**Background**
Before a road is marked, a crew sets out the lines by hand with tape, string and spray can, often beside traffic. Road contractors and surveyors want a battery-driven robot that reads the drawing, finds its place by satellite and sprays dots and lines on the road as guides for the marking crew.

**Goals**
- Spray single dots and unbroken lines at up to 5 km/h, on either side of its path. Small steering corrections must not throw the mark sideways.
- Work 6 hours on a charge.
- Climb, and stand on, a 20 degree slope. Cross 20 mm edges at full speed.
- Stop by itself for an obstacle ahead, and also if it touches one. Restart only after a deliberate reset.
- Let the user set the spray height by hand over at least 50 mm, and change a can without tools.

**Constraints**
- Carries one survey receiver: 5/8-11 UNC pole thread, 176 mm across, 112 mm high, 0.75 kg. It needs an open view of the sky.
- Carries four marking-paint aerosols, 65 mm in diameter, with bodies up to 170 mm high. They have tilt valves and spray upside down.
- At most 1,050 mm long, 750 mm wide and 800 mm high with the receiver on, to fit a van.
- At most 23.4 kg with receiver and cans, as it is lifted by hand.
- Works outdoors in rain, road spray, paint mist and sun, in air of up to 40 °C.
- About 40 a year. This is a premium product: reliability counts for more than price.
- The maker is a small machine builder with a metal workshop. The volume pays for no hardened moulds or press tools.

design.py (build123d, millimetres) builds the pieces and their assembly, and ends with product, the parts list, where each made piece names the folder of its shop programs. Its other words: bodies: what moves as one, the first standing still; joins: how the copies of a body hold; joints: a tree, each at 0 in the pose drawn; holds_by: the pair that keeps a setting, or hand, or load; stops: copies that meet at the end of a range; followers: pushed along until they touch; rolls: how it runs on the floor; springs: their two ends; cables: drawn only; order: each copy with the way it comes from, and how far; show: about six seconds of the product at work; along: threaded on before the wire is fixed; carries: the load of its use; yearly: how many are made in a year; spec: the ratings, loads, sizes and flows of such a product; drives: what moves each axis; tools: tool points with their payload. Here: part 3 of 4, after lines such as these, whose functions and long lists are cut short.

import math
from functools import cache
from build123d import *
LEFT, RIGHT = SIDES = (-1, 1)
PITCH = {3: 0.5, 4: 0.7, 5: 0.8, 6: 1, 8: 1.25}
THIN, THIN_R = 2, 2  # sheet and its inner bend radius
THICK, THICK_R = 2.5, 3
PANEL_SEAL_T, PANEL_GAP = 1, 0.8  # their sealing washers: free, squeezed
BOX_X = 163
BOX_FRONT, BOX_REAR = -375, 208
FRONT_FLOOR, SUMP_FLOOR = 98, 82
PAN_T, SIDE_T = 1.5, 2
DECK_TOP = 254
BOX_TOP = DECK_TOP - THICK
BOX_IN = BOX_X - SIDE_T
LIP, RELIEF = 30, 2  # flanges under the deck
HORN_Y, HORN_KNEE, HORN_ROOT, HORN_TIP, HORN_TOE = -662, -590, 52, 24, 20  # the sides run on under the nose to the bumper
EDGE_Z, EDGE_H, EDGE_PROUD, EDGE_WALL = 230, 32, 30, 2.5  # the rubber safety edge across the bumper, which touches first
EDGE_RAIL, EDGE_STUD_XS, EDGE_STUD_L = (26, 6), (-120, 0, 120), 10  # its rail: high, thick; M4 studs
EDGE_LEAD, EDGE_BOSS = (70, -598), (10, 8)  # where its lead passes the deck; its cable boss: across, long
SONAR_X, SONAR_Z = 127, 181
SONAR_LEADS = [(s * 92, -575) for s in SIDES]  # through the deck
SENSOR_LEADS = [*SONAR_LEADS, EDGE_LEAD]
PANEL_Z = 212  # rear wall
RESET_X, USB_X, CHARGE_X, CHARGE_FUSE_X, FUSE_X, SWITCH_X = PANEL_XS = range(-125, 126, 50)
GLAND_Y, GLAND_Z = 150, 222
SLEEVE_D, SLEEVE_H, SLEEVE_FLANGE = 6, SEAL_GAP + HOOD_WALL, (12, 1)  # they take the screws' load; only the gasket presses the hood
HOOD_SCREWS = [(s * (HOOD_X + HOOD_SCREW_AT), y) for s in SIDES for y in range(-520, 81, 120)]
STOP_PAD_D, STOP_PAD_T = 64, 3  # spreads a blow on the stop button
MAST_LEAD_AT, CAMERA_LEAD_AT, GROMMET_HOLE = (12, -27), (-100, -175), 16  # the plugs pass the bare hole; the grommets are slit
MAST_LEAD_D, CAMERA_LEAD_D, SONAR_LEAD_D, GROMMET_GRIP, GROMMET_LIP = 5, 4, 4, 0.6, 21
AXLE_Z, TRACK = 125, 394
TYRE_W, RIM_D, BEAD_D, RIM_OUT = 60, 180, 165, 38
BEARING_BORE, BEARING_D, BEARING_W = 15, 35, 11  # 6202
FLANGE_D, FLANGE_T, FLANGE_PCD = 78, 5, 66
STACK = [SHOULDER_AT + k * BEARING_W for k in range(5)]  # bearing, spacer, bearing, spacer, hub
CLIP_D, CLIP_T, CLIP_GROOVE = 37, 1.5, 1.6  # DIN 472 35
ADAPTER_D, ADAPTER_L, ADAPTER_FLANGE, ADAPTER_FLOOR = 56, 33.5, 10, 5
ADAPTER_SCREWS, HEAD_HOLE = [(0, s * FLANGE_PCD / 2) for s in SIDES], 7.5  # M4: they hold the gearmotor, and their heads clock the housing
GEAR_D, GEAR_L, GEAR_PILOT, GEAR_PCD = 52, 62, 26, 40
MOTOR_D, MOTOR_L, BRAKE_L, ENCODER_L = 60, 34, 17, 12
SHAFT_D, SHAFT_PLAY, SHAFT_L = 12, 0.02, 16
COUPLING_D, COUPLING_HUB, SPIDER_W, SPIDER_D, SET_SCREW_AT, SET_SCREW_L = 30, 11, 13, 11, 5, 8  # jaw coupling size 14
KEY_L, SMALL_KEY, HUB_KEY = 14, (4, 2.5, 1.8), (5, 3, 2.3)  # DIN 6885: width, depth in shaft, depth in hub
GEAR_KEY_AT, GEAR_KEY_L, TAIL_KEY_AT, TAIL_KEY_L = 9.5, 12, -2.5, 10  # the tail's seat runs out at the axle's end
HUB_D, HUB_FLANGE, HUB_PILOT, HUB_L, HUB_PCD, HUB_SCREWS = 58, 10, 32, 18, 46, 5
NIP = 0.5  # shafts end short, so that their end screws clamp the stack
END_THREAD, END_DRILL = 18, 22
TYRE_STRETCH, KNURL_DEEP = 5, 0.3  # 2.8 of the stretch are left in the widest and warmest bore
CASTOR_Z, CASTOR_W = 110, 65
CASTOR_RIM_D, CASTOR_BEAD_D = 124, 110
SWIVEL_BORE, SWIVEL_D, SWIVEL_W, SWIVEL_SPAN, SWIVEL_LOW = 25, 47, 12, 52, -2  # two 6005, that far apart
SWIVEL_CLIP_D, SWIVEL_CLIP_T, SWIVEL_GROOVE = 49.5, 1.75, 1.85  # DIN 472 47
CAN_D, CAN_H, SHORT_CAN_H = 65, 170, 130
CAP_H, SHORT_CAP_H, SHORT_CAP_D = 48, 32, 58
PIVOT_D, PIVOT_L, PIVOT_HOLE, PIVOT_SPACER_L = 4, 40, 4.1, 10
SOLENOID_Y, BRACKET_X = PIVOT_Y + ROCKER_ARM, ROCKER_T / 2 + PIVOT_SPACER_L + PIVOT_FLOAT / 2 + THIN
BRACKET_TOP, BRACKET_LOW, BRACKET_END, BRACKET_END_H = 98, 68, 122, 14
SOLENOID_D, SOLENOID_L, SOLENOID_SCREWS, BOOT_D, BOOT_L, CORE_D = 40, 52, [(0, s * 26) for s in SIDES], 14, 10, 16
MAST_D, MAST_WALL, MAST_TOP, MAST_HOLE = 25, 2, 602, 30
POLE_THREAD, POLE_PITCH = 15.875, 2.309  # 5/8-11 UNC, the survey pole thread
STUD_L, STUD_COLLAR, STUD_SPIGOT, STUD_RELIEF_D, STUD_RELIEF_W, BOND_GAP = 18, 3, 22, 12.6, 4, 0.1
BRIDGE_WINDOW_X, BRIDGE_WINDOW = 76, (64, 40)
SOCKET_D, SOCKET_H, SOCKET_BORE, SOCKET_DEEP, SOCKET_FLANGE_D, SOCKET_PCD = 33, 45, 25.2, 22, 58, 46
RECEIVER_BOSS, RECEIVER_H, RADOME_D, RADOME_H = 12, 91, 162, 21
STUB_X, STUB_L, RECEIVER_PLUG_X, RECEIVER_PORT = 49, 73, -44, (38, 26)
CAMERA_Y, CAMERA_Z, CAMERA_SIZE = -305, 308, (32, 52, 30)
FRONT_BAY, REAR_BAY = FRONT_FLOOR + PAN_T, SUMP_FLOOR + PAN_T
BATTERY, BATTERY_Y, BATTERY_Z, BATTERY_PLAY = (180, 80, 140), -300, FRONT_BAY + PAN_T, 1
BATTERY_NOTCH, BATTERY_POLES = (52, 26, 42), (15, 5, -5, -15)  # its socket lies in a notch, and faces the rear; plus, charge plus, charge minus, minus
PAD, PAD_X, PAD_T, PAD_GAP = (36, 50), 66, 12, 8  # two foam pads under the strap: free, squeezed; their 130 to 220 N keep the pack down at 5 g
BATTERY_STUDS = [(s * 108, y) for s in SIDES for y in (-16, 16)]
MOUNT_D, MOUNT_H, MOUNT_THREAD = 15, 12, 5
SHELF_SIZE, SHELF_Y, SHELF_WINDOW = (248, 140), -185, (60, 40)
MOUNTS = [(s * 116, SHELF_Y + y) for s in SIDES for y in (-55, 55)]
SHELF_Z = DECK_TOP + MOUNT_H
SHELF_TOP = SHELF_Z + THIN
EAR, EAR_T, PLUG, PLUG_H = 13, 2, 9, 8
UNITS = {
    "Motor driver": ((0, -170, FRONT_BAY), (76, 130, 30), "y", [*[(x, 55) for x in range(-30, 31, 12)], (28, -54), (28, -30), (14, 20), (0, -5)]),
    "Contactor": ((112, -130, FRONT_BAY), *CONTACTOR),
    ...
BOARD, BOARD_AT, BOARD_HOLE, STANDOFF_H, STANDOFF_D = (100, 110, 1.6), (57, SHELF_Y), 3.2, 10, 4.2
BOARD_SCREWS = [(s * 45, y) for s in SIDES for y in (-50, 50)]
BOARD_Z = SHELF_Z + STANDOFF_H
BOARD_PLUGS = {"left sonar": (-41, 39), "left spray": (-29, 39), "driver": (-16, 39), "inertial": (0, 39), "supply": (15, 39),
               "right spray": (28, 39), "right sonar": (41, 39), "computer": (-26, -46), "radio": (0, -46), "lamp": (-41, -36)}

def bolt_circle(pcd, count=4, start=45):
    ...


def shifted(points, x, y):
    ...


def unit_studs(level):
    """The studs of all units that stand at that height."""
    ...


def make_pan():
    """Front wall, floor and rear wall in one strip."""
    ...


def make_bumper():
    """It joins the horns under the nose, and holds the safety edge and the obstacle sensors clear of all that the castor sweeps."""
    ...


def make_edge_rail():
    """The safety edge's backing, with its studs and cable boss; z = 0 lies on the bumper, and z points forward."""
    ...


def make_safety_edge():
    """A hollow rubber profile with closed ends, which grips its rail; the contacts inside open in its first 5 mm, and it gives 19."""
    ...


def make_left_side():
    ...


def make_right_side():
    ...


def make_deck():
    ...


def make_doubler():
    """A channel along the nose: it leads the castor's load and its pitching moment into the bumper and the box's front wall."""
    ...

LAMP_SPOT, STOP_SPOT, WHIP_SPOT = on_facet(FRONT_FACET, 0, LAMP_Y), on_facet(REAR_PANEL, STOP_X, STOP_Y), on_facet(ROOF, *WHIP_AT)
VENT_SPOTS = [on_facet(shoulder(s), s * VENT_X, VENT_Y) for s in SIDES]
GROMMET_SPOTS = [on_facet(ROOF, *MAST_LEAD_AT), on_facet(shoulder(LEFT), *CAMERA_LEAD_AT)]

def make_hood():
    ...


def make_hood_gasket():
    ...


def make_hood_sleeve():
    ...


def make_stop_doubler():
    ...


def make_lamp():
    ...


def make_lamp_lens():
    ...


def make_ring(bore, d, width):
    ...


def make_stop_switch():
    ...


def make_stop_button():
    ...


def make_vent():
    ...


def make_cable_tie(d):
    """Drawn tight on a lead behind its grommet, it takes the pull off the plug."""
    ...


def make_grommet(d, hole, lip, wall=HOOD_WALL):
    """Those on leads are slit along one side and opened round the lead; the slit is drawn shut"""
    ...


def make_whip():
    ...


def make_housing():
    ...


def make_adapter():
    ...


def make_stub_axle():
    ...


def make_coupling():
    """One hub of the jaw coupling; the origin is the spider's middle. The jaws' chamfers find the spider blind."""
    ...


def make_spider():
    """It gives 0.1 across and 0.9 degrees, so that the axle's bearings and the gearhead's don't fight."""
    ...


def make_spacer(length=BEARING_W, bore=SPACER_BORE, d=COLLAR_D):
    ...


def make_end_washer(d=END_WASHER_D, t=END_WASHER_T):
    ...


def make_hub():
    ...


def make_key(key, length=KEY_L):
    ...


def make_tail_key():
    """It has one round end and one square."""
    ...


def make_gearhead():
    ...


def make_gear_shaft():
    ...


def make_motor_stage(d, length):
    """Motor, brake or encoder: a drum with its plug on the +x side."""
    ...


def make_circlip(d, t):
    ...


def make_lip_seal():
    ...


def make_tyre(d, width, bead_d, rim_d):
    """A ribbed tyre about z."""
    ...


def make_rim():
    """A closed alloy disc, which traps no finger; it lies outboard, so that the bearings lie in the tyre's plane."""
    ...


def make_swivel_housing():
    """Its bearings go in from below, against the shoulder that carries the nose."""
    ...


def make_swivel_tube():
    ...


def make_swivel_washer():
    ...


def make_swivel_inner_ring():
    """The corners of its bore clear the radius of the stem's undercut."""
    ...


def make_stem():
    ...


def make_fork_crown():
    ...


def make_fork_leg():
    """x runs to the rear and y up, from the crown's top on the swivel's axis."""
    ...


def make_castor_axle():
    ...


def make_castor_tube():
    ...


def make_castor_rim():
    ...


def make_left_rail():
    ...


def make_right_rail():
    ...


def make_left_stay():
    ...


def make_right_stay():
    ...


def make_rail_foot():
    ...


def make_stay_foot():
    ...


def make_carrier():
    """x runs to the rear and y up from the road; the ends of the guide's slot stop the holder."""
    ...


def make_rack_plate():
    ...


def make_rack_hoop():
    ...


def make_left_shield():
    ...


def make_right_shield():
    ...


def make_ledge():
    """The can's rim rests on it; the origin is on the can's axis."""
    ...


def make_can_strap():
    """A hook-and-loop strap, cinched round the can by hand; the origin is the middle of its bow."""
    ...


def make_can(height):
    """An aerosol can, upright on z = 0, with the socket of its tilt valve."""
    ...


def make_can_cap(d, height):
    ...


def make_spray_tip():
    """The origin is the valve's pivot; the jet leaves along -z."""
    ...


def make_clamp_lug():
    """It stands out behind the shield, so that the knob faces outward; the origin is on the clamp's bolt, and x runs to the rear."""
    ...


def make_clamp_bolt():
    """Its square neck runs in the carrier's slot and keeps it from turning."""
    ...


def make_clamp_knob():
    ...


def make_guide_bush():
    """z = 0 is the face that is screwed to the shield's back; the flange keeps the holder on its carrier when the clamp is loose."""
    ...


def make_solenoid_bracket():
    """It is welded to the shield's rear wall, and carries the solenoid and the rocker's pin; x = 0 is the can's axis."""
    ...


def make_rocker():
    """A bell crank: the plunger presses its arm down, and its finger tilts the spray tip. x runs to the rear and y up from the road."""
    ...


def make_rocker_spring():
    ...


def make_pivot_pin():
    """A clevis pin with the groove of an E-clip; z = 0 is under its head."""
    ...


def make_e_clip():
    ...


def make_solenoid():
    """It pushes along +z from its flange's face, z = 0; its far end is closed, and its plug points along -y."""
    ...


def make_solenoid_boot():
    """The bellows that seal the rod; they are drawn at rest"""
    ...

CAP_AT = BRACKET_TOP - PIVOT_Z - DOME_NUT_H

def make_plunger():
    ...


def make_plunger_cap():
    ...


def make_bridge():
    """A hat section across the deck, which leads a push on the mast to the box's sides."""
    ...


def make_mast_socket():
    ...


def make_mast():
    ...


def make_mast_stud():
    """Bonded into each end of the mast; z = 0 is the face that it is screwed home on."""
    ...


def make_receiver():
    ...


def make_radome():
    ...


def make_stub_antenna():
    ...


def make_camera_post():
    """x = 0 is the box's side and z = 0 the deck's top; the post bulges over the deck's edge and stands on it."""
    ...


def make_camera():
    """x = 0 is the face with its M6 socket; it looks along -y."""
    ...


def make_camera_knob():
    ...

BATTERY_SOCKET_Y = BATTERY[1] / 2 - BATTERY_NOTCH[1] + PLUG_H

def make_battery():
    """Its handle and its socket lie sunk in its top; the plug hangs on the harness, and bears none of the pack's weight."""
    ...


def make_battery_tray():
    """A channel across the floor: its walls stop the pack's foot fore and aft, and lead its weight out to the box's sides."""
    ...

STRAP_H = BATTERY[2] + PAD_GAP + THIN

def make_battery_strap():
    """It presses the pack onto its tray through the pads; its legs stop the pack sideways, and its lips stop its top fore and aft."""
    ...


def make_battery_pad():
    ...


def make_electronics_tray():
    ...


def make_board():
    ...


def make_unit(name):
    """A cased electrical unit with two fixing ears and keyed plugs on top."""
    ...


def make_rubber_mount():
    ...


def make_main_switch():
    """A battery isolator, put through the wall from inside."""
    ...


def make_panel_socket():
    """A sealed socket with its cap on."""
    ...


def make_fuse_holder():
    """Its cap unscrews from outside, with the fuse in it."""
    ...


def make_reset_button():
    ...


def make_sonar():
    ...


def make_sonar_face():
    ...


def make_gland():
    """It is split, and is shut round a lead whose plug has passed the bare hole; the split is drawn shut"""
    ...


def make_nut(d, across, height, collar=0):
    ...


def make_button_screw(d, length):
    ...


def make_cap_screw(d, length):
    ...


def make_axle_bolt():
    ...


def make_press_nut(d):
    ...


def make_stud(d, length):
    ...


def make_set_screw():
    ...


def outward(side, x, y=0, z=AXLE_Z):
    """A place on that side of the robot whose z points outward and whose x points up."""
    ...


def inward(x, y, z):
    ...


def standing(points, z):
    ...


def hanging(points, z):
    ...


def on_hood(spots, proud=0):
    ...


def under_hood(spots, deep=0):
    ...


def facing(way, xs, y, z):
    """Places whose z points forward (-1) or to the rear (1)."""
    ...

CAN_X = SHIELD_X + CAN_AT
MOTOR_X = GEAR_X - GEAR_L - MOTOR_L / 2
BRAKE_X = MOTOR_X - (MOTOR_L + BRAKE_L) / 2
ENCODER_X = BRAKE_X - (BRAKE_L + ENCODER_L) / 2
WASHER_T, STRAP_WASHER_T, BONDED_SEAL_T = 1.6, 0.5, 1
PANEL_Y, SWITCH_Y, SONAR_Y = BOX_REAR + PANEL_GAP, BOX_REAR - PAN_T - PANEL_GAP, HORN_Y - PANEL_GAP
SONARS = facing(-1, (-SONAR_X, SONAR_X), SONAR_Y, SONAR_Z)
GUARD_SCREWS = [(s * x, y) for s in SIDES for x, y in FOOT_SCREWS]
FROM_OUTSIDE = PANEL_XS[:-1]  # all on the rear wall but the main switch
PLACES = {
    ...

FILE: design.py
    "Battery": [Pos(0, BATTERY_Y, BATTERY_Z)], "Battery tray": [Pos(0, BATTERY_Y, FRONT_BAY)], "Battery strap": [Pos(0, BATTERY_Y, BATTERY_Z)],
    "Battery stud": standing(shifted(BATTERY_STUDS, 0, BATTERY_Y), FRONT_FLOOR),
    "Battery nut": standing(shifted(BATTERY_STUDS, 0, BATTERY_Y), BATTERY_Z + THIN),
    "Battery pad": hanging([(s * PAD_X, BATTERY_Y) for s in SIDES], BATTERY_Z + STRAP_H - THIN),
    **{name: [Pos(*unit[0])] for name, unit in UNITS.items()},
    "Floor stud": [p for z in (FRONT_BAY, REAR_BAY) for p in standing(unit_studs(z), z - PAN_T)],
    "Floor nut": [p for z in (FRONT_BAY, REAR_BAY) for p in standing(unit_studs(z), z + EAR_T)],
    "Deck stud": standing(unit_studs(DECK_TOP), BOX_TOP), "Deck nut": standing(unit_studs(DECK_TOP), DECK_TOP + EAR_T),
    "Tray stud": standing(unit_studs(SHELF_TOP), SHELF_Z), "Tray nut": standing(unit_studs(SHELF_TOP), SHELF_TOP + EAR_T),
    "Electronics tray": [Pos(0, SHELF_Y, SHELF_Z)], "Rubber mount": standing(MOUNTS, DECK_TOP), "Tray screw": standing(MOUNTS, SHELF_TOP),
    "Controller board": [Pos(*BOARD_AT, BOARD_Z)], "Standoff": standing(shifted(BOARD_SCREWS, *BOARD_AT), SHELF_Z),
    "Board screw": standing(shifted(BOARD_SCREWS, *BOARD_AT), BOARD_Z + BOARD[2]),
    "Main switch": facing(1, [SWITCH_X], SWITCH_Y, PANEL_Z), "Charge socket": facing(1, [CHARGE_X], PANEL_Y, PANEL_Z),
    "USB socket": facing(1, [USB_X], PANEL_Y, PANEL_Z), "Reset button": facing(1, [RESET_X], PANEL_Y, PANEL_Z),
    "Fuse holder": facing(1, [FUSE_X], PANEL_Y, PANEL_Z), "Charge fuse holder": facing(1, [CHARGE_FUSE_X], PANEL_Y, PANEL_Z),
    "Panel seal": on_hood([STOP_SPOT]) + facing(-1, [SWITCH_X], BOX_REAR - PAN_T, PANEL_Z) + facing(1, FROM_OUTSIDE, BOX_REAR, PANEL_Z),
    "Panel nut": under_hood([STOP_SPOT], STOP_PAD_T) + facing(1, [SWITCH_X], BOX_REAR, PANEL_Z) + facing(-1, FROM_OUTSIDE, BOX_REAR - PAN_T, PANEL_Z),
    "Ultrasonic sensor": SONARS, "Sensor face": SONARS, "Sensor seal": [p * Pos(0, 0, -PANEL_GAP) for p in SONARS],
    "Sensor nut": facing(1, (-SONAR_X, SONAR_X), HORN_Y + THIN, SONAR_Z),
    "Sensor grommet": hanging(SENSOR_LEADS, BOX_TOP), "Sensor cable tie": standing(SENSOR_LEADS, DECK_TOP + 2),
    "Gland": [outward(s, BOX_X + PANEL_GAP, GLAND_Y, GLAND_Z) for s in SIDES], "Gland seal": [outward(s, BOX_X, GLAND_Y, GLAND_Z) for s in SIDES],
    "Gland nut": inward(BOX_IN, GLAND_Y, GLAND_Z), "Vent seal": on_hood([*VENT_SPOTS, LAMP_SPOT]), "Vent nut": under_hood(VENT_SPOTS),
}


def placed(name, piece):
    return [place * piece for place in PLACES[name]]


if __name__ == "__main__":
    assembly = Compound(children=[
        *placed("Pan", make_pan()),  # Pan
        *placed("Left side", make_left_side()),  # Left side
        *placed("Right side", make_right_side()),  # Right side
        *placed("Bumper", make_bumper()),  # Bumper
        *placed("Deck", make_deck()),  # Deck
        *placed("Castor doubler", make_doubler()),  # Castor doubler
        *placed("Side press nut", make_press_nut(5)),  # Side press nut
        *placed("Flange press nut M4", make_press_nut(4)),  # Flange press nut M4
        *placed("Flange press nut M5", make_press_nut(5)),  # Flange press nut M5
        *placed("Bumper press nut", make_press_nut(5)),  # Bumper press nut
        *placed("Bumper press nut M4", make_press_nut(4)),  # Bumper press nut M4
        *placed("Safety edge", make_safety_edge()),  # Safety edge
        *placed("Edge rail", make_edge_rail()),  # Edge rail
        *placed("Edge nut", make_nut(4, 7, 3.2, 5)),  # Edge nut
        *placed("Deck press nut M4", make_press_nut(4)),  # Deck press nut M4
        *placed("Deck press nut M5", make_press_nut(5)),  # Deck press nut M5
        *placed("Deck press nut M6", make_press_nut(6)),  # Deck press nut M6
        *placed("Deck screw", make_button_screw(5, 8)),  # Deck screw
        *placed("Frame screw", make_button_screw(5, 8)),  # Frame screw
        *placed("Doubler screw", make_button_screw(5, 10)),  # Doubler screw
        *placed("Gearhead", make_gearhead()),  # Gearhead
        *placed("Gear shaft", make_gear_shaft()),  # Gear shaft
        *placed("Motor", make_motor_stage(MOTOR_D, MOTOR_L)),  # Motor
        *placed("Brake", make_motor_stage(GEAR_D, BRAKE_L)),  # Brake
        *placed("Encoder", make_motor_stage(GEAR_PCD, ENCODER_L)),  # Encoder
        *placed("Motor adapter", make_adapter()),  # Motor adapter
        *placed("Gear screw", make_cap_screw(5, 12)),  # Gear screw
        *placed("Adapter screw", make_cap_screw(4, 12)),  # Adapter screw
        *placed("Gear key", make_key(SMALL_KEY, GEAR_KEY_L)),  # Gear key
        *placed("Axle key", make_tail_key()),  # Axle key
        *placed("Hub key", make_key(HUB_KEY)),  # Hub key
        *placed("Coupling", make_coupling()),  # Coupling
        *placed("Coupling spider", make_spider()),  # Coupling spider
        *placed("Set screw", make_set_screw()),  # Set screw
        *placed("Stub axle", make_stub_axle()),  # Stub axle
        *placed("Bearing housing", make_housing()),  # Bearing housing

        *placed("Bonded seal", make_ring(6.1, 11, BONDED_SEAL_T)),  # Bonded seal
        *placed("Housing screw", make_cap_screw(6, 20)),  # Housing screw
        *placed("Bearing outer ring", make_ring(21.5, BEARING_D, BEARING_W)),  # Bearing outer ring
        *placed("Bearing inner ring", make_ring(BEARING_BORE, 21.4, BEARING_W)),  # Bearing inner ring
        *placed("Spacer", make_spacer()),  # Spacer
        *placed("Circlip", make_circlip(CLIP_D, CLIP_T)),  # Circlip
        *placed("Lip seal", make_lip_seal()),  # Lip seal
        *placed("Hub", make_hub()),  # Hub
        *placed("End washer", make_end_washer()),  # End washer
        *placed("End screw", make_cap_screw(6, 20)),  # End screw
        *placed("Rim", make_rim()),  # Rim
        *placed("Tyre", make_tyre(2 * AXLE_Z, TYRE_W, BEAD_D - TYRE_STRETCH, RIM_D)),  # Tyre
        *placed("Wheel screw", make_button_screw(5, 12)),  # Wheel screw
        *placed("Swivel housing", make_swivel_housing()),  # Swivel housing
        *placed("Swivel outer ring", make_ring(32.1, SWIVEL_D, SWIVEL_W)),  # Swivel outer ring
        *placed("Swivel inner ring", make_swivel_inner_ring()),  # Swivel inner ring
        *placed("Swivel tube", make_swivel_tube()),  # Swivel tube
        *placed("Swivel washer", make_swivel_washer()),  # Swivel washer
        *placed("Swivel circlip", make_circlip(SWIVEL_CLIP_D, SWIVEL_CLIP_T)),  # Swivel circlip
        *placed("Castor stem", make_stem()),  # Castor stem
        *placed("Swivel screw", make_cap_screw(6, 16)),  # Swivel screw
        *placed("Fork crown", make_fork_crown()),  # Fork crown
        *placed("Fork leg", make_fork_leg()),  # Fork leg
        *placed("Fork screw", make_button_screw(5, 16)),  # Fork screw
        *placed("Castor axle", make_castor_axle()),  # Castor axle
        *placed("Castor tube", make_castor_tube()),  # Castor tube
        *placed("Castor rim", make_castor_rim()),  # Castor rim
        *placed("Castor tyre", make_tyre(2 * CASTOR_Z, CASTOR_W, CASTOR_BEAD_D, CASTOR_RIM_D)),  # Castor tyre
        *placed("Axle washer", make_ring(8.4, 16, WASHER_T)),  # Axle washer
        *placed("Axle bolt", make_axle_bolt()),  # Axle bolt
        *placed("Left rail", make_left_rail()),  # Left rail
        *placed("Right rail", make_right_rail()),  # Right rail
        *placed("Left stay", make_left_stay()),  # Left stay
        *placed("Right stay", make_right_stay()),  # Right stay
        *placed("Rail foot", make_rail_foot()),  # Rail foot
        *placed("Stay foot", make_stay_foot()),  # Stay foot
        *placed("Carrier", make_carrier()),  # Carrier
        *placed("Rail screw", make_button_screw(5, 14)),  # Rail screw
        *placed("Stay screw", make_button_screw(5, 10)),  # Stay screw
        *placed("Rack plate", make_rack_plate()),  # Rack plate
        *placed("Rack hoop", make_rack_hoop()),  # Rack hoop
        *placed("Rack screw", make_button_screw(5, 8)),  # Rack screw
        *placed("Spare can", make_can(CAN_H)),  # Spare can
        *placed("Spare can cap", make_can_cap(CAN_D, CAP_H)),  # Spare can cap
        *placed("Short can", make_can(SHORT_CAN_H)),  # Short can
        *placed("Short can cap", make_can_cap(SHORT_CAP_D, SHORT_CAP_H)),  # Short can cap
        *placed("Left shield", make_left_shield()),  # Left shield
        *placed("Right shield", make_right_shield()),  # Right shield
        *placed("Ledge", make_ledge()),  # Ledge
        *placed("Holder press nut", make_press_nut(5)),  # Holder press nut
        *placed("Guide bush", make_guide_bush()),  # Guide bush
        *placed("Guide screw", make_button_screw(5, 10)),  # Guide screw
        *placed("Clamp lug", make_clamp_lug()),  # Clamp lug
        *placed("Clamp bolt", make_clamp_bolt()),  # Clamp bolt
        *placed("Clamp washer", make_ring(6.4, 12, WASHER_T)),  # Clamp washer
        *placed("Clamp knob", make_clamp_knob()),  # Clamp knob
        *placed("Can strap", make_can_strap()),  # Can strap
        *placed("Strap stud", make_stud(3, 10)),  # Strap stud
        *placed("Strap washer", make_ring(3.2, 7, STRAP_WASHER_T)),  # Strap washer
        *placed("Strap nut", make_nut(3, 5.5, 2.4, 4)),  # Strap nut
        *placed("Solenoid bracket", make_solenoid_bracket()),  # Solenoid bracket
        *placed("Solenoid", make_solenoid()),  # Solenoid
        *placed("Solenoid boot", make_solenoid_boot()),  # Solenoid boot
        *placed("Plunger", make_plunger()),  # Plunger
        *placed("Plunger cap", make_plunger_cap()),  # Plunger cap
        *placed("Plunger nut", make_nut(4, 7, 2)),  # Plunger nut
        *placed("Solenoid press nut", make_press_nut(4)),  # Solenoid press nut
        *placed("Solenoid screw", make_button_screw(4, 8)),  # Solenoid screw
        *placed("Rocker", make_rocker()),  # Rocker
        *placed("Pivot pin", make_pivot_pin()),  # Pivot pin
        *placed("Pivot clip", make_e_clip()),  # Pivot clip
        *placed("Pivot spacer", make_ring(4.2, 8, PIVOT_SPACER_L)),  # Pivot spacer
        *placed("Spring stud", make_stud(4, 8)),  # Spring stud
        *placed("Rocker spring", make_rocker_spring()),  # Rocker spring
        *placed("Spray can", make_can(CAN_H)),  # Spray can
        *placed("Spray tip", make_spray_tip()),  # Spray tip
        *placed("Hood", make_hood()),  # Hood
        *placed("Hood gasket", make_hood_gasket()),  # Hood gasket
        *placed("Hood screw", make_button_screw(4, 14)),  # Hood screw
        *placed("Hood spacer", make_hood_sleeve()),  # Hood spacer
        *placed("Lamp", make_lamp()),  # Lamp
        *placed("Lamp lens", make_lamp_lens()),  # Lamp lens
        *placed("Lamp seal", make_ring(4, 9, PANEL_SEAL_T)),  # Lamp seal
        *placed("Lamp screw", make_button_screw(4, 16)),  # Lamp screw
        *placed("Lamp nut", make_nut(4, 7, 3.2, 5)),  # Lamp nut
        *placed("Stop switch", make_stop_switch()),  # Stop switch
        *placed("Stop button", make_stop_button()),  # Stop button
        *placed("Stop doubler", make_stop_doubler()),  # Stop doubler
        *placed("Vent", make_vent()),  # Vent
        *placed("Vent seal", make_ring(12, 16, PANEL_SEAL_T)),  # Vent seal
        *placed("Vent nut", make_nut(12, 18, 6)),  # Vent nut
        *placed("Whip antenna", make_whip()),  # Whip antenna
        *placed("Antenna seal", make_ring(8, 14, PANEL_SEAL_T)),  # Antenna seal
        *placed("Antenna nut", make_nut(8, 13, 4)),  # Antenna nut
        *placed("Lead grommet", make_grommet(MAST_LEAD_D, GROMMET_HOLE, GROMMET_LIP)),  # Lead grommet
        *placed("Camera grommet", make_grommet(CAMERA_LEAD_D, GROMMET_HOLE, GROMMET_LIP)),  # Camera grommet
        *placed("Receiver cable tie", make_cable_tie(MAST_LEAD_D)),  # Receiver cable tie
        *placed("Camera cable tie", make_cable_tie(CAMERA_LEAD_D)),  # Camera cable tie
        *placed("Mast grommet", make_grommet(MAST_D, MAST_HOLE, 36)),  # Mast grommet
        *placed("Mast bridge", make_bridge()),  # Mast bridge
        *placed("Bridge press nut", make_press_nut(4)),  # Bridge press nut
        *placed("Mast socket", make_mast_socket()),  # Mast socket
        *placed("Socket screw", make_button_screw(4, 12)),  # Socket screw
        *placed("Mast", make_mast()),  # Mast
        *placed("Mast stud", make_mast_stud()),  # Mast stud
        *placed("Receiver", make_receiver()),  # Receiver
        *placed("Radome", make_radome()),  # Radome
        *placed("Stub antenna", make_stub_antenna()),  # Stub antenna
        *placed("Camera post", make_camera_post()),  # Camera post
        *placed("Post screw", make_button_screw(5, 16)),  # Post screw
        *placed("Camera", make_camera()),  # Camera
        *placed("Camera knob", make_camera_knob()),  # Camera knob
        *placed("Battery", make_battery()),  # Battery
        *placed("Battery tray", make_battery_tray()),  # Battery tray
        *placed("Battery strap", make_battery_strap()),  # Battery strap
        *placed("Battery pad", make_battery_pad()),  # Battery pad
        *placed("Battery stud", make_stud(5, 16)),  # Battery stud
        *placed("Battery nut", make_nut(5, 8, 4.7, 6.2)),  # Battery nut
        *placed("Motor driver", make_unit("Motor driver")),  # Motor driver
        *placed("Contactor", make_unit("Contactor")),  # Contactor
        *placed("Second contactor", make_unit("Second contactor")),  # Second contactor
        *placed("Precharge resistor", make_unit("Precharge resistor")),  # Precharge resistor
        *placed("Distribution block", make_unit("Distribution block")),  # Distribution block
        *placed("Safety relay", make_unit("Safety relay")),  # Safety relay
        *placed("Converter 24 V", make_unit("Converter 24 V")),  # Converter 24 V
        *placed("Converter 12 V", make_unit("Converter 12 V")),  # Converter 12 V
        *placed("Converter 5 V", make_unit("Converter 5 V")),  # Converter 5 V
        *placed("Inertial unit", make_unit("Inertial unit")),  # Inertial unit
        *placed("Computer", make_unit("Computer")),  # Computer
        *placed("Modem", make_unit("Modem")),  # Modem
        *placed("Radio", make_unit("Radio")),  # Radio
        *placed("Floor stud", make_stud(4, 12)),  # Floor stud
        *placed("Floor nut", make_nut(4, 7, 3.2, 5)),  # Floor nut
        *placed("Deck stud", make_stud(4, 12)),  # Deck stud
        *placed("Deck nut", make_nut(4, 7, 3.2, 5)),  # Deck nut
        *placed("Tray stud", make_stud(4, 12)),  # Tray stud
        *placed("Tray nut", make_nut(4, 7, 3.2, 5)),  # Tray nut
        *placed("Electronics tray", make_electronics_tray()),  # Electronics tray
        *placed("Rubber mount", make_rubber_mount()),  # Rubber mount
        *placed("Tray screw", make_button_screw(4, 6)),  # Tray screw
        *placed("Controller board", make_board()),  # Controller board
        *placed("Standoff", make_ring(3, STANDOFF_D, STANDOFF_H)),  # Standoff
        *placed("Board screw", make_button_screw(3, 6)),  # Board screw
        *placed("Main switch", make_main_switch()),  # Main switch
        *placed("Charge socket", make_panel_socket()),  # Charge socket
        *placed("USB socket", make_panel_socket()),  # USB socket
        *placed("Reset button", make_reset_button()),  # Reset button
        *placed("Fuse holder", make_fuse_holder()),  # Fuse holder
        *placed("Charge fuse holder", make_fuse_holder()),  # Charge fuse holder
        *placed("Panel seal", make_ring(22, 28, PANEL_SEAL_T)),  # Panel seal
        *placed("Panel nut", make_nut(22, 27, 5)),  # Panel nut
        *placed("Ultrasonic sensor", make_sonar()),  # Ultrasonic sensor
        *placed("Sensor face", make_sonar_face()),  # Sensor face
        *placed("Sensor seal", make_ring(18, 23, PANEL_SEAL_T)),  # Sensor seal
        *placed("Sensor nut", make_nut(18, 24, 4)),  # Sensor nut
        *placed("Sensor grommet", make_grommet(SONAR_LEAD_D, GROMMET_HOLE, GROMMET_LIP, THICK)),  # Sensor grommet
        *placed("Sensor cable tie", make_cable_tie(SONAR_LEAD_D)),  # Sensor cable tie
        *placed("Gland", make_gland()),  # Gland
        *placed("Gland seal", make_ring(16, 20, PANEL_SEAL_T)),  # Gland seal
        *placed("Gland nut", make_nut(16, 22, 5)),  # Gland nut
    ])


# ---------------------------------------------------------------- Harness

def lead(d, colour, corners):
    """A cable on the chassis through corners, which it rounds at four diameters."""
    points = [Vector(*c) for c in corners]
    ways = [(b - a).normalized() for a, b in zip(points, points[1:])]
    through = [(points[0], ways[0])]
    for p, a, b in zip(points[1:], ways, ways[1:]):
        back = 4 * d * math.tan(math.radians(a.get_angle(b)) / 2)
        through += [(p - a * back, a), (p + b * back, b)]
    through.append((points[-1], ways[-1]))
    return {"d": d, "finish": f"{colour} rubber", "through": [["chassis", [round(v, 2) for v in p], [round(v, 3) for v in w]] for p, w in through]}


def plug(name, k):
    (x, y, z), size, _, plugs = UNITS[name]
    return x + plugs[k][0], y + plugs[k][1], z + size[2] + PLUG_H


def board_plug(name):
    return *shifted([BOARD_PLUGS[name]], *BOARD_AT)[0], BOARD_Z + BOARD[2]


def hood_point(spot, proud):
    return tuple(on_hood([spot], proud)[0].position)


def over(point, z):
    return point[0], point[1], z


def arch(a, b, z):
    return [a, over(a, z), over(b, z), b]


def down_hatch(a, z, top=0, x=None):
    """From a plug on the electronics tray over its rear edge and down to z."""
    top, drop = max(top, a[2] + 18, BOARD_Z + 28), (x or a[0], SHELF_Y + SHELF_SIZE[1] / 2 + 15)
    return [a, over(a, top), over(drop, top), over(drop, z)]


def down_to(b, z):
    return [over(b, z), b]


def from_battery(k, y):
    """From a pole of the pack's socket, to the rear as far as y."""
    return [(BATTERY_POLES[k], BATTERY_Y + BATTERY_SOCKET_Y, PANEL_Z), (BATTERY_POLES[k], y, PANEL_Z)]


def on_panel(x, back, reach):
    """From the back of a part on the rear wall, forward by reach."""
    return [(x, back, PANEL_Z), (x, back - reach, PANEL_Z)]


def spray_lead(side, name):
    """Out through the gland, and in a free bow to the holder."""
    cable = lead(4, "black", down_hatch(board_plug(f"{name} spray"), 229) + [(side * 112, GLAND_Y, GLAND_Z), (side * 215, GLAND_Y, GLAND_Z)])
    socket = [side * CAN_X, SOLENOID_Y + SOLENOID_D / 2, BRACKET_TOP + SOLENOID_L + PLUG / 2]
    cable["through"] += [["chassis", [side * 272, 176, 198], [side * 0.6, 0, -0.8]], [f"{name} holder", socket, [0, -1, 0]]]
    return cable


def sonar_lead(side, name, *way):
    """Forward under the hood, down through the deck, and to the sensor outside all that the castor sweeps."""
    start, hole, back = board_plug(f"{name} sonar"), SONAR_LEADS[side > 0], (side * SONAR_X, SONAR_Y + 57)
    return lead(SONAR_LEAD_D, "grey", [start, over(start, 298), *way, (*hole, 290), (*hole, 234), (*back, SONAR_Z + 30), (*back, SONAR_Z), (side * SONAR_X, SONAR_Y + 40, SONAR_Z)])


def edge_lead():
    """Up through the deck, to the rear along the hood's wall, and down behind the electronics tray."""
    start = (EDGE_LEAD[0], HORN_Y + EDGE_BOSS[1], EDGE_Z)
    way = [(EDGE_LEAD[0], -500, 280), (116, -400, 280), (116, -125, 280), (97, -84, 280), (97, -84, 206)]
    return lead(SONAR_LEAD_D, "yellow", [start, over(EDGE_LEAD, EDGE_Z), over(EDGE_LEAD, 280), *way, *down_to(plug("Safety relay", 7), 206)])


def receiver_lead():
    """In a loop under the hood, up through the roof and once round the mast."""
    start, grommet = plug("Computer", 2), hood_point(GROMMET_SPOTS[0], 2)
    cable = lead(MAST_LEAD_D, "black", [start, over(start, 196), (-24, -88, 196), (-24, -88, 338), (-50, -490, 324), (50, -490, 324), (44, -200, 330), over(grommet, 324), grommet])
    wound = [((-3, -19, 384), (-0.55, 0.3, 0.8)), ((-16, 0, 417), (0, 0.6, 0.8)), ((0, 16, 450), (0.6, 0, 0.8)), ((16, 0, 490), (0, -0.55, 0.85)),
             ((0, -16, 524), (-0.75, 0, 0.65)), ((-32, -9, 550), (-0.6, 0.3, 0.7)), ((RECEIVER_PLUG_X, 0, MAST_TOP - 2), (0, 0, 1))]
    cable["through"] += [["chassis", p, way] for p, way in wound]
    return cable


SWITCH_BACK, SOCKET_BACK, FUSE_BACK = SWITCH_Y - 34, PANEL_Y - 26, PANEL_Y - 40
CAMERA_X = CAMERA_SIZE[0] / 2 - BOX_X
HARNESS = [
    lead(4, "red", from_battery(0, 40) + on_panel(FUSE_X - 4, FUSE_BACK, 40)[::-1]),  # W1
    lead(4, "red", on_panel(FUSE_X + 4, FUSE_BACK, 20) + on_panel(SWITCH_X - 6, SWITCH_BACK, 23)[::-1]),  # W2
    lead(4, "red", on_panel(SWITCH_X + 6, SWITCH_BACK, 40) + down_to(plug("Distribution block", 3), PANEL_Z)),  # W3
    lead(4, "black", [*from_battery(3, 20), (BATTERY_POLES[3], 70, 192), *down_to(plug("Distribution block", 2), 192)]),  # W4
    lead(4, "red", arch(plug("Distribution block", 6), plug("Contactor", 3), 178)),  # W5
    lead(4, "red", arch(plug("Contactor", 2), plug("Second contactor", 3), 166)),  # W6
    lead(4, "red", arch(plug("Second contactor", 0), plug("Motor driver", 6), 166)),  # W7
    lead(4, "black", [*down_to(plug("Distribution block", 5), 174)[::-1], (70, 50, 174), (41, -90, 174), (41, -160, 172), *down_to(plug("Motor driver", 7), 172)]),  # W8
    *[lead(d, colour, arch(plug("Motor driver", k if s == LEFT else 5 - k), (s * x, 0, AXLE_Z + MOTOR_D / 2 + PLUG_H), 186))  # W9 to W14
      for s in SIDES for k, (d, colour, x) in enumerate(((5, "orange", MOTOR_X), (3, "black", BRAKE_X), (4, "grey", ENCODER_X)))],
    lead(4, "black", arch(plug("Distribution block", 0), plug("Converter 12 V", 1), 152)),  # W15
    lead(4, "black", arch(plug("Distribution block", 1), plug("Converter 5 V", 1), 144)),  # W16
    lead(4, "black", arch(plug("Distribution block", 4), plug("Converter 24 V", 1), 136)),  # W17
    lead(4, "yellow", arch(plug("Safety relay", 8), plug("Contactor", 0), 180)),  # W18
    lead(4, "yellow", [hood_point(STOP_SPOT, PANEL_GAP - 40), hood_point(STOP_SPOT, -62), (55, 80, 272), (55, 150, 270), (-50, 150, 272), (-50, 106, 248),
                       (56, 30, 240), *down_to(plug("Safety relay", 1), 240)]),  # W19
    lead(3, "yellow", down_hatch(plug("Radio", 2), 232) + down_to(plug("Safety relay", 2), 232)),  # W20
    lead(4, "black", down_hatch(board_plug("supply"), 220) + down_to(plug("Safety relay", 6), 220)),  # W21
    lead(4, "black", arch(plug("Computer", 1), plug("Converter 12 V", 0), 176)),  # W22
    lead(3, "black", [*arch(plug("Modem", 1), (0, -205, 312), 312)[:-1], (-7, -100, 312), (-7, -100, 238), *down_to(plug("Converter 5 V", 0), 238)]),  # W23
    lead(4, "blue", down_hatch(plug("Modem", 0), 226) + down_to(plug("Computer", 4), 226)),  # W24
    lead(4, "grey", down_hatch(board_plug("computer"), 226, 330, -51) + down_to(plug("Computer", 5), 226)),  # W25
    lead(4, "grey", down_hatch(board_plug("driver"), 202) + down_to(plug("Motor driver", 8), 202)),  # W26
    lead(4, "grey", arch(board_plug("radio"), plug("Radio", 0), 322)),  # W27
    lead(3, "grey", arch(board_plug("inertial"), (BRIDGE_WINDOW_X - 16, 0, 288), 314) + down_to(plug("Inertial unit", 0), 288)),  # W28
    spray_lead(LEFT, "left"), spray_lead(RIGHT, "right"),  # W29, W30
    sonar_lead(LEFT, "left", (-8, SHELF_Y, 298), (-108, SHELF_Y, 298), (-112, -400, 296)), sonar_lead(RIGHT, "right", (112, -240, 298), (112, -400, 296)),  # W31, W32
    lead(3, "black", [board_plug("lamp"), over(board_plug("lamp"), 308), (16, -460, 308), (70, -460, 304), (70, -360, 304), (34, -360, 296), (40, -590, 296),
                      hood_point(LAMP_SPOT, -30), hood_point(LAMP_SPOT, PANEL_GAP - 7)]),  # W33
    receiver_lead(),  # W34
    lead(CAMERA_LEAD_D, "black", [*down_to(plug("Computer", 3), 226)[::-1], (-96, -84, 226), (-96, -84, 282), (-116, -125, 282), (-116, -400, 280), (-92, -470, 280), (-88, -470, 318),
                                  hood_point(GROMMET_SPOTS[1], -25), hood_point(GROMMET_SPOTS[1], 19), (CAMERA_X, CAMERA_Y + 56, CAMERA_Z),
                                  (CAMERA_X, CAMERA_Y + CAMERA_SIZE[1] / 2 + PLUG_H, CAMERA_Z)]),  # W35
    lead(4, "blue", on_panel(USB_X, SOCKET_BACK, 40) + down_to(plug("Computer", 0), PANEL_Z)),  # W36
    lead(3, "black", [hood_point(WHIP_SPOT, PANEL_GAP - 11), hood_point(WHIP_SPOT, -36), (21, 140, 290), (82, 140, 284), (82, 60, 320), (82, -70, 321), (30, -76, 314),
                      (-75, -80, 316), *down_to(plug("Radio", 1), 316)]),  # W37
    lead(4, "red", on_panel(CHARGE_X + 4, SOCKET_BACK, 34) + on_panel(CHARGE_FUSE_X - 4, FUSE_BACK, 20)[::-1]),  # W38
    lead(4, "red", from_battery(1, 60) + on_panel(CHARGE_FUSE_X + 4, FUSE_BACK, 40)[::-1]),  # W39
    lead(4, "yellow", arch(plug("Safety relay", 4), plug("Second contactor", 1), 180)),  # W40
    lead(3, "black", [*down_to(plug("Second contactor", 2), 166)[::-1], (146, -200, 166), (146, -70, 166), *down_to(plug("Precharge resistor", 0), 166)]),  # W41
    lead(4, "yellow", arch(plug("Safety relay", 3), plug("Motor driver", 9), 182)),  # W42
    lead(3, "yellow", on_panel(RESET_X, SOCKET_BACK, 60) + [(-90, 40, 200), (54, -20, 200), *down_to(plug("Safety relay", 0), 200)]),  # W43
    lead(4, "black", arch(plug("Converter 24 V", 0), plug("Safety relay", 5), 194)),  # W44
    edge_lead(),  # W45
    lead(4, "black", from_battery(2, 60) + on_panel(CHARGE_X - 4, SOCKET_BACK, 40)[::-1]),  # W46
]


# ---------------------------------------------------------------- Product

def copies(name, *numbers):
    return [f"{name}-{k}" for k in numbers or range(1, len(PLACES[name]) + 1)]


def sided(side, *names):
    """The left (first) or right (second) half of each piece's copies."""
    halves = [(copies(name), len(PLACES[name]) // 2) for name in names]
    return [c for every, half in halves for c in (every[:half] if side == LEFT else every[half:])]


def made(name, material, finish, **more):
    return {name: {"folder": name.lower().replace(" ", "_"), "material": material, "finish": finish, **more}}


def bought(text, finish, material, grams, *threads, **more):
    return {"bought": text, "finish": finish, "material": material, "grams": grams, **({"threads": list(threads)} if threads else {}), **more}


def standard(text, *names, finish="stainless steel"):
    return {name: {"bought": text, "finish": finish, "material": "stainless steel 304"} for name in names}


def thread(male, d, z0, z1, pitch=None, at=(0, 0)):
    return {"male": male, "d": d, "pitch": pitch or PITCH[d], "from": [*at, z0], "to": [*at, z1]}


def put(what, way, travel):
    return {"put": what if isinstance(what, list) else [what], "from": way, "travel": travel}


def from_inside(what, across, along, rise=0):
    """Down into the open box, out to its wall, and up under the flange by rise, or down onto its studs."""
    return {"put": what, "path": [move for move in ([0, 0, -rise], [across, 0, 0], [0, along, 0], [0, 0, 150]) if any(move)]}


def through_hood(spot, travel, *outside, inside):
    """Fits pieces from outside, one after the other, and then what holds them from inside."""
    return [*(put(what, list(spot.z_dir), travel) for what in outside), put(inside, list(-spot.z_dir), travel)]


def in_side(side, *names, horn=None):
    """The copies that sit in that side plate: all, or only those in its horn or behind it."""
    return [c for name in names for c, p in zip(copies(name), PLACES[name])
            if side * p.position.X > BOX_X - LIP and horn in (None, p.position.Y < BOX_FRONT)]


UP, DOWN, AHEAD, ASTERN = [0, 0, 1], [0, 0, -1], [0, -1, 0], [0, 1, 0]
HANDS = [(LEFT, "left", 1), (RIGHT, "right", 2)]
FLANGE_NUTS = "Flange press nut M4", "Flange press nut M5"
FRONT_NUTS, REAR_NUTS = copies("Flange press nut M5")[len(GUARD_SCREWS):], copies("Flange press nut M4")[len(HOOD_SCREWS):]


def bearing(k, kind="Bearing"):
    return [f"{kind} outer ring-{k}", f"{kind} inner ring-{k}"]


def motor_steps(side, hand, n):
    out = [side, 0, 0]
    return [{"group": f"{hand} gearmotor", "steps": [
        {"put": sided(side, "Gearhead", "Gear shaft", "Motor", "Brake", "Encoder")}, put(f"Gear key-{n}", UP, 30),
        put(f"Motor adapter-{n}", out, 40), put(sided(side, "Gear screw"), out, 45),
        put(f"Coupling-{2 * n - 1}", out, 35), put(f"Set screw-{2 * n - 1}", DOWN, 30), put(f"Coupling spider-{n}", out, 25)]},
        {"put": [f"@{hand} gearmotor"], "path": [[-side * 3, 0, 0], [0, 0, 75], [-side * 80, 0, 0], [0, -120, 0], [0, 0, 120]]},
        put(sided(side, "Adapter screw"), out, 20)]


def axle_steps(side, hand, n):
    out, back = [side, 0, 0], [-side, 0, 0]
    return [{"group": f"{hand} axle", "steps": [{"put": [f"Stub axle-{n}"]}, put(f"Axle key-{n}", UP, 15), put(f"Coupling-{2 * n}", back, 25),
                                                put(f"Set screw-{2 * n}", DOWN, 15)]},
            {"group": f"{hand} bearing unit", "steps": [
                {"put": [f"Bearing housing-{n}"]}, put(bearing(2 * n - 1), out, 50), put(f"@{hand} axle", back, 90),
                put(f"Spacer-{2 * n - 1}", out, 60), put(bearing(2 * n), out, 50), put(f"Circlip-{n}", out, 40), put(f"Spacer-{2 * n}", out, 40),
                put(f"Lip seal-{n}", out, 35), put(f"Hub key-{n}", UP, 40)]},
            put(f"@{hand} bearing unit", out, 45), put(sided(side, "Bonded seal"), out, 30), put(sided(side, "Housing screw"), out, 30), put(f"Hub-{n}", out, 25),
            put(f"End washer-{n}", out, 10), put(f"End screw-{n}", out, 25),
            {"group": f"{hand} drive wheel", "steps": [{"put": [f"Rim-{n}"]}, put(f"Tyre-{n}", back, 70)]},
            put(f"@{hand} drive wheel", out, 80), put(sided(side, "Wheel screw"), out, 25)]


def holder_steps(side, hand, n):
    out, back = [side, 0, 0], [-side, 0, 0]
    return [{"group": f"{hand} solenoid", "steps": [{"put": sided(side, "Solenoid", "Solenoid boot", "Plunger")}, put(f"Plunger nut-{n}", DOWN, 15),
                                                    put(f"Plunger cap-{n}", DOWN, 15)]},
            {"group": f"{hand} spray holder", "steps": [
                {"put": [f"{hand.capitalize()} shield-1"]}, put(f"Ledge-{n}", out, 60), put(sided(side, "Clamp lug", "Solenoid bracket"), ASTERN, 10),
                put(f"Holder press nut-{n}", out, 60), put(sided(side, "Solenoid press nut"), DOWN, 35), put(f"Spring stud-{n}", AHEAD, 12),
                put(f"Strap stud-{2 * n - 1}", AHEAD, 12), put(f"Strap stud-{2 * n}", ASTERN, 12),
                {"put": [f"Can strap-{n}"], "in_place": "opened"},  # each half is hooked on its stud, and the two are closed
                *[put(f"{name}-{k}", way, 10) for name in ("Strap washer", "Strap nut") for k, way in ((2 * n - 1, ASTERN), (2 * n, AHEAD))],
                put(f"Rocker spring-{n}", ASTERN, 15), put(f"Rocker-{n}", ASTERN, 120), put(sided(side, "Pivot spacer"), DOWN, 20),
                put(f"Pivot pin-{n}", out, 45), put(f"Pivot clip-{n}", DOWN, 15),
                put(f"@{hand} solenoid", UP, 40), put(sided(side, "Solenoid screw"), UP, 15)]}]


def guard_steps(side, hand, n):
    """The holder is hung on its guard at the bench, where a straight driver reaches the guide's screw."""
    out, back, own = [side, 0, 0], [-side, 0, 0], hand.capitalize()
    return [{"group": f"{hand} rack", "steps": [{"put": [f"Rack plate-{n}"]}, put(f"Rack hoop-{n}", out, 20)]},
            put(f"@{hand} rack", out, 90), put(sided(side, "Rack screw"), out, 80),
            {"group": f"{hand} guard", "steps": [{"put": [f"{own} rail-1"]}, put(sided(side, "Rail foot"), DOWN, 10), put(f"Carrier-{n}", out, 10),
                                                 put(f"{own} stay-1", back, 10), put(sided(side, "Stay foot"), back, 10), put(f"@{hand} spray holder", out, 30),
                                                 put(sided(side, "Guide bush", "Clamp bolt"), back, 25), put(f"Guide screw-{n}", back, 15),
                                                 put(f"Clamp washer-{n}", out, 15), put(f"Clamp knob-{n}", out, 15)]},
            put(f"@{hand} guard", out, 120), put(sided(side, "Rail screw"), UP, 20), put(sided(side, "Stay screw"), out, 20)]


SHEET, BAR, STAINLESS, TURNED = "aluminium 5052-H32", "aluminium 6061-T6", "stainless steel 304", "stainless steel 303"
BLACK, BRIGHT, CAN_BLUE = "#17191b paint", "stainless steel", "#bcc8ea paint"
GEARMOTOR = "brushless planetary gearmotor 24 V 100 W, 3000 rpm, 25:1, with spring-applied brake of 0.3 N m and magnetic encoder"
DRIVE_TYRE, CASTOR_WHEEL = "puncture-proof cellular rubber tyre 10 x 2.50-6.5", "wheel 2.50-4, foam-filled tyre on nylon rim"
SOLENOID = "sealed tubular push solenoid of 40 mm with flange and bellows, 24 V 12 W continuous, class F, 25 N hot and 40 N cold, stroke 4, IP65"
EDGE = "pressure-sensitive rubber safety edge 32 x 30 x 326 on its rail, EN ISO 13856-2, two NC contacts 24 V 1 A, IP65"
CAN = "marking paint aerosol 65 mm, 500 ml, with tilt valve"
SPARE, SHORT = "marking paint aerosol 65 mm, 500 ml, capped", "black-out paint aerosol 65 mm, 300 ml, capped"
RECEIVER, LAMP = "RTK GNSS survey receiver 12 V 4 W, IP65", "LED warning lamp 24 V 3 W, IP67"
STOP = "emergency stop button 22 mm, two NC contacts 24 V 3 A, IP65"
SONAR = "ultrasonic sensor M18, range 1.3 m, 24 V 0.5 W, IP67"
SAFETY_CONTACTOR = "DC contactor 50 A with mirror contact, coil 24 V 2 W with suppressor", "dark grey plastic", "PA6", 120
UNIT_NAMES = {
    "Motor driver": ("two-channel brushless motor driver 24 V (18 to 36 in), 2 x 15 A, with STO inputs, separately fed brake outputs and CAN", "aluminium", "aluminium", 330),
    "Contactor": SAFETY_CONTACTOR, "Second contactor": SAFETY_CONTACTOR,
    "Precharge resistor": ("aluminium-clad resistor 10 ohm 25 W", "aluminium", "aluminium", 25),
    "Distribution block": ("two-pole distribution block 32 V 50 A with three self-resetting 5 A branch breakers", "grey plastic", "PA6", 90),
    "Safety relay": ("two-channel safety relay 24 V 2 W, contacts 6 A, with monitored reset, feedback loop and a delayed output", "yellow plastic", "PA6", 200),
    "Converter 24 V": ("buck-boost DC/DC converter 24 V (18 to 36 in) to regulated 24 V 3 A", "aluminium", "aluminium", 100),
    "Converter 12 V": ("DC/DC converter 24 V (18 to 36 in) to 12 V 5 A", "aluminium", "aluminium", 80),
    "Converter 5 V": ("DC/DC converter 24 V (18 to 36 in) to 5 V 3 A", "aluminium", "aluminium", 70),
    "Inertial unit": ("inertial measurement unit 5 V 0.5 W with CAN", "orange paint", "aluminium", 45),
    "Computer": ("fanless industrial computer 12 V 12 W", "dark grey paint", "aluminium", 350),
    "Modem": ("LTE modem 5 V 3 W with built-in antenna", "blue plastic", "ABS", 90),
    "Radio": ("remote control radio receiver 5 V 1 W with two stop contacts, open when unpowered", "orange plastic", "ABS", 90),
}

product = {
    "name": "Road pre-marking robot",
    "yearly": 40,
    "pieces": {
        **made("Pan", SHEET, BLACK), **made("Left side", SHEET, BLACK), **made("Right side", SHEET, BLACK), **made("Deck", SHEET, BLACK),
        **made("Bumper", SHEET, BLACK),
        **made("Castor doubler", SHEET, "aluminium"), **made("Mast bridge", SHEET, "aluminium"), **made("Battery tray", SHEET, "aluminium"),
        **made("Battery strap", SHEET, "aluminium"), **made("Electronics tray", SHEET, "aluminium"),
        **made("Fork crown", SHEET, BLACK), **made("Fork leg", SHEET, BLACK),
        **made("Left shield", SHEET, BLACK), **made("Right shield", SHEET, BLACK), **made("Ledge", SHEET, BLACK),
        **made("Clamp lug", SHEET, BLACK), **made("Solenoid bracket", SHEET, BLACK),
        **made("Rocker", "acetal (POM)", "black plastic"), **made("Rocker spring", STAINLESS, BRIGHT), **made("Guide bush", TURNED, BRIGHT),
        **made("Hood", "ASA", "#262f43 plastic"), **made("Stop doubler", "ASA", "#262f43 plastic"), **made("Camera post", "ASA", "black plastic"),
        **made("Hood gasket", "foam", "black rubber"),  # closed-cell EPDM
        **made("Battery pad", "foam", "black rubber"),  # closed-cell EPDM
        **made("Bearing housing", BAR, "black anodised aluminium"), **made("Swivel housing", BAR, "black anodised aluminium"),
        **made("Motor adapter", BAR, "aluminium", threads=[thread(False, d, 0, -ADAPTER_FLANGE, at=p)
                                                           for d, holes in ((6, bolt_circle(FLANGE_PCD)), (4, ADAPTER_SCREWS)) for p in holes]),
        **made("Rim", BAR, "aluminium"), **made("Swivel tube", BAR, "aluminium"),
        **made("Hub", BAR, "aluminium", threads=[thread(False, 5, HUB_FLANGE, 0, at=p) for p in bolt_circle(HUB_PCD, HUB_SCREWS, 0)]),
        **made("Stub axle", TURNED, BRIGHT, threads=[thread(False, 6, STACK[4] + HUB_L - NIP, STACK[4] + HUB_L - NIP - END_THREAD)]),
        **made("End washer", TURNED, BRIGHT), **made("Swivel washer", TURNED, BRIGHT), **made("Spacer", TURNED, BRIGHT), **made("Castor stem", TURNED, BRIGHT),
        **made("Castor axle", TURNED, BRIGHT), **made("Castor tube", BAR, "aluminium"),
        **made("Left rail", STAINLESS, BRIGHT), **made("Right rail", STAINLESS, BRIGHT), **made("Left stay", STAINLESS, BRIGHT),
        **made("Right stay", STAINLESS, BRIGHT), **made("Rail foot", STAINLESS, BRIGHT), **made("Stay foot", STAINLESS, BRIGHT),
        **made("Carrier", STAINLESS, BRIGHT), **made("Rack plate", SHEET, "aluminium"), **made("Rack hoop", SHEET, "aluminium"),
        **made("Mast", BAR, "aluminium"),
        **made("Mast socket", BAR, "aluminium", threads=[thread(False, POLE_THREAD, SOCKET_H - SOCKET_DEEP, 0, POLE_PITCH)]),
        **made("Mast stud", TURNED, BRIGHT, threads=[thread(True, POLE_THREAD, STUD_RELIEF_W, STUD_L, POLE_PITCH)]),
        **made("Controller board", "FR4", "green plastic"),
        "Gearhead": bought(GEARMOTOR, "steel", "steel", 560, *[thread(False, 5, 0, -10, at=p) for p in bolt_circle(GEAR_PCD)]),
        "Gear shaft": bought(GEARMOTOR, "steel", "steel", 40), "Motor": bought(GEARMOTOR, "black paint", "steel", 360),
        "Brake": bought(GEARMOTOR, "zinc steel", "steel", 130), "Encoder": bought(GEARMOTOR, "black plastic", "PA6", 20),

        "Coupling": bought("jaw coupling hub size 14, bore 12 with keyway and set screw thread", "steel", "steel", 50,
                           {"male": False, "d": 4, "pitch": PITCH[4], **{end: [-d / 2, 0, SPIDER_W / 2 + COUPLING_HUB - SET_SCREW_AT]
                                                                        for end, d in (("from", COUPLING_D), ("to", SHAFT_D))}}),
        "Coupling spider": bought("jaw coupling spider size 14, 98 Shore A, 12.5 N m, 25 at peak", "#b8322a rubber", "TPU", 5),
        "Tyre": bought(DRIVE_TYRE, "black rubber", "rubber", 1100),  # 1.5 litres at 0.73 g/cm3
        "Castor rim": bought(CASTOR_WHEEL, "black plastic", "PA6-GF30", 210), "Castor tyre": bought(CASTOR_WHEEL, "black rubber", "rubber", 700),  # casing 350, foam 350
        "Bearing outer ring": {"bought": "BEARING 6202"}, "Bearing inner ring": {"bought": "BEARING 6202"},  # sealed, 6202-2RS C3
        "Swivel outer ring": {"bought": "BEARING 6005"}, "Swivel inner ring": {"bought": "BEARING 6005"},  # sealed, 6005-2RS C3
        "Swivel circlip": bought("internal circlip DIN 472 47 x 1.75", "blackened steel", "spring steel", 7, flexible=True),
        "Circlip": bought("internal circlip DIN 472 35 x 1.5", "blackened steel", "spring steel", 4, flexible=True),
        "Lip seal": bought("radial shaft seal DIN 3760 20 x 35 x 7", "black rubber", "rubber NBR", 7),
        "Gear key": bought("parallel key DIN 6885 A 4 x 4 x 12", "steel", "steel C45", 1.4),
        "Axle key": bought("parallel key DIN 6885 AB 4 x 4 x 10, stainless", BRIGHT, STAINLESS, 1.2),
        "Hub key": bought("parallel key DIN 6885 A 5 x 5 x 14, stainless", BRIGHT, STAINLESS, 3),
        "Solenoid": bought(SOLENOID, "black paint", "steel", 330), "Solenoid boot": bought(SOLENOID, "black rubber", "rubber NBR", 1),
        "Plunger": bought(SOLENOID, BRIGHT, "steel", 48, thread(True, 4, BOOT_L, CAP_AT + 4)),
        "Pivot pin": bought(f"grooved clevis pin {PIVOT_D} x {PIVOT_L}, stainless", BRIGHT, STAINLESS, 4),
        "Pivot spacer": bought("spacer 4.2 x 8 x 10", "black plastic", "PA6", 0.4),
        "Clamp bolt": bought("cup square bolt DIN 603 M6 x 20, stainless", BRIGHT, STAINLESS, 7, thread(True, 6, -4, -20)),
        "Clamp knob": bought("star knob DIN 6336 32, M6 nut", "black plastic", "PA6", 14, thread(False, 6, 0, 14)),
        "Can strap": bought("rubber-backed hook-and-loop strap 13 wide", "black rubber", "cloth", 3),
        "Spray can": bought(CAN, CAN_BLUE, "steel", 450), "Spray tip": bought(CAN, "white plastic", "PP", 1),
        "Spare can": bought(SPARE, CAN_BLUE, "steel", 450), "Spare can cap": bought(SPARE, "white plastic", "PP", 10),
        "Short can": bought(SHORT, CAN_BLUE, "steel", 310), "Short can cap": bought(SHORT, "black plastic", "PP", 8),
        "Receiver": bought(RECEIVER, "#1b1e20 plastic", "PC", 645, thread(False, POLE_THREAD, 0, STUD_L + 4, POLE_PITCH),
                           thread(True, 11.1, RECEIVER_BOSS, RECEIVER_BOSS - 9, 0.907, (STUB_X, 0))),
        "Radome": bought(RECEIVER, "white plastic", "PC", 80),
        "Stub antenna": bought("UHF stub antenna, TNC", "black plastic", "PC", 20, thread(False, 11.1, 0, -10, 0.907)),
        "Whip antenna": bought("whip antenna 433 MHz, through-hole mount", "black plastic", "PC", 30, thread(True, 8, 0, -11)),
        "Lamp": bought(LAMP, "black plastic", "PC", 35), "Lamp lens": bought(LAMP, "white plastic", "PC", 5),
        "Stop switch": bought(STOP, "black plastic", "PA6", 35, thread(True, 22, 0, -12, 1)), "Stop button": bought(STOP, "#c8281e plastic", "PA6", 8),
        "Main switch": bought("battery isolator switch with M22 neck, 32 V 50 A, IP65", "black plastic", "PA6", 70, thread(True, 22, 0, 9, 1)),
        "Charge socket": bought("capped charge socket 22 mm, 30 V 10 A, IP67", "black plastic", "PA6", 20, thread(True, 22, 0, -12, 1)),
        "USB socket": bought("capped USB-A panel socket 22 mm, IP67", "black plastic", "PA6", 15, thread(True, 22, 0, -12, 1)),
        "Reset button": bought("flush push button 22 mm, one NO contact 24 V 3 A, IP67", "black plastic", "PA6", 18, thread(True, 22, 0, -12, 1)),
        **{name: bought(f"sealed panel fuse holder 22 mm with 10 x 38 fuse {amps} A, 32 V, IP67", "black plastic", "PA6", 28, thread(True, 22, 0, -12, 1))
           for name, amps in (("Fuse holder", 30), ("Charge fuse holder", 10))},
        **{name: bought(f"flat sealing washer {size} x 1", "black rubber", "rubber EPDM", grams) for name, size, grams in (
            ("Panel seal", "22 x 28", 0.3), ("Sensor seal", "18 x 23", 0.2), ("Gland seal", "16 x 20", 0.1), ("Vent seal", "12 x 16", 0.1),
            ("Antenna seal", "8 x 14", 0.1), ("Lamp seal", "4 x 9", 0.1))},
        "Bonded seal": bought("bonded sealing washer M6, 11 x 1, with NBR lip", BRIGHT, STAINLESS, 0.4),
        "Hood spacer": bought(f"flanged spacer sleeve 4.3 x 6 x {SLEEVE_H:g}, flange 12 x 1", "black anodised aluminium", "aluminium", 0.5),
        "Sensor nut": bought("sensor nut M18 x 1", "black plastic", "PA6", 1, thread(False, 18, 0, 4, 1)),
        "Panel nut": bought("panel nut M22 x 1", "black plastic", "PA6", 2, thread(False, 22, 0, 5, 1)),
        "Ultrasonic sensor": bought(SONAR, "black plastic", "PBT-GF30", 19, thread(True, 18, 0, -28, 1)), "Sensor face": bought(SONAR, "grey plastic", "PBT-GF30", 1),
        "Safety edge": bought(EDGE, "black rubber", "rubber EPDM", 125),
        "Edge rail": bought(EDGE, "aluminium", "aluminium", 70, *[thread(True, 4, 0, -EDGE_STUD_L, at=(x, 0)) for x in EDGE_STUD_XS]),
        "Vent": bought("membrane breather vent M12, IP67", BRIGHT, STAINLESS, 10, thread(True, 12, 0, -9, 1.5)),
        "Camera": bought("USB camera 5 V 1 W, IP67", "black plastic", "aluminium", 70,
                         {"male": False, "d": 6, "pitch": 1, "from": [0, 0, 0], "to": [12, 0, 0]}),
        "Camera knob": bought("star knob screw M6 x 20", "black plastic", "steel", 12, thread(True, 6, 0, -20)),
        "Mast grommet": bought("grommet 25 x 30", "black rubber", "rubber EPDM", 3),
        **{name: bought(f"slit grommet {d} x {GROMMET_HOLE}", "black rubber", "rubber EPDM", 2)
           for name, d in (("Lead grommet", MAST_LEAD_D), ("Camera grommet", CAMERA_LEAD_D), ("Sensor grommet", SONAR_LEAD_D))},
        **{name: bought("cable tie 3.6 wide", "black plastic", "PA6", 0.2) for name in ("Receiver cable tie", "Camera cable tie", "Sensor cable tie")},
        "Rubber mount": bought("anti-vibration mount 15 x 12, M4 male and female", "black rubber", "steel", 6,
                               thread(True, 4, 0, -8), thread(False, 4, MOUNT_H, MOUNT_H - MOUNT_THREAD)),
        "Battery": bought("lithium-ion battery pack 24 V 20 Ah, 7 cells in series, with protection board (BMS), thermistor, 40 A terminal fuse and locking socket",
                          "blue plastic", "ABS", 2900),
        **{name: bought(*row) for name, row in UNIT_NAMES.items()},
        "Gland": bought("split cable gland M16 x 1.5 for a 4 mm lead, IP66", "black plastic", "PA6", 7, thread(True, 16, 0, -10, 1.5)),
        "Gland nut": bought("gland locknut M16 x 1.5", "black plastic", "PA6", 1, thread(False, 16, 0, 5, 1.5)),
        **standard("STUD M3x10", "Strap stud", finish="black paint"), **standard("ISO7089 M3", "Strap washer"), **standard("ISO10511 M3", "Strap nut"),
        **standard("CLINCH M4", "Flange press nut M4", "Deck press nut M4", "Bumper press nut M4", "Bridge press nut", "Solenoid press nut"),
        **standard("CLINCH M5", "Side press nut", "Flange press nut M5", "Deck press nut M5", "Holder press nut", "Bumper press nut"),
        **standard("CLINCH M6", "Deck press nut M6"), **standard("STUD M4x8", "Spring stud"), **standard("DIN6799 3.2", "Pivot clip"),
        **standard("STUD M4x12", "Floor stud", "Deck stud", "Tray stud"), **standard("STUD M5x16", "Battery stud"),
        **standard("STANDOFF M3x10", "Standoff"), **standard("ISO7380 M3x6", "Board screw"), **standard("ISO7380 M4x6", "Tray screw"),
        **standard("ISO7380 M4x8", "Solenoid screw"), **standard("ISO7380 M4x12", "Socket screw"), **standard("ISO7380 M4x16", "Lamp screw"),
        **standard("ISO7380 M4x14", "Hood screw", finish="black paint"),
        **standard("ISO7089 M6", "Clamp washer"), **standard("DIN1587 M4", "Plunger cap"), **standard("ISO4762 M4x12", "Adapter screw"),
        **standard("ISO7380 M5x8", "Deck screw", "Frame screw", "Rack screw"), **standard("ISO7380 M5x10", "Stay screw", "Doubler screw", "Guide screw"),
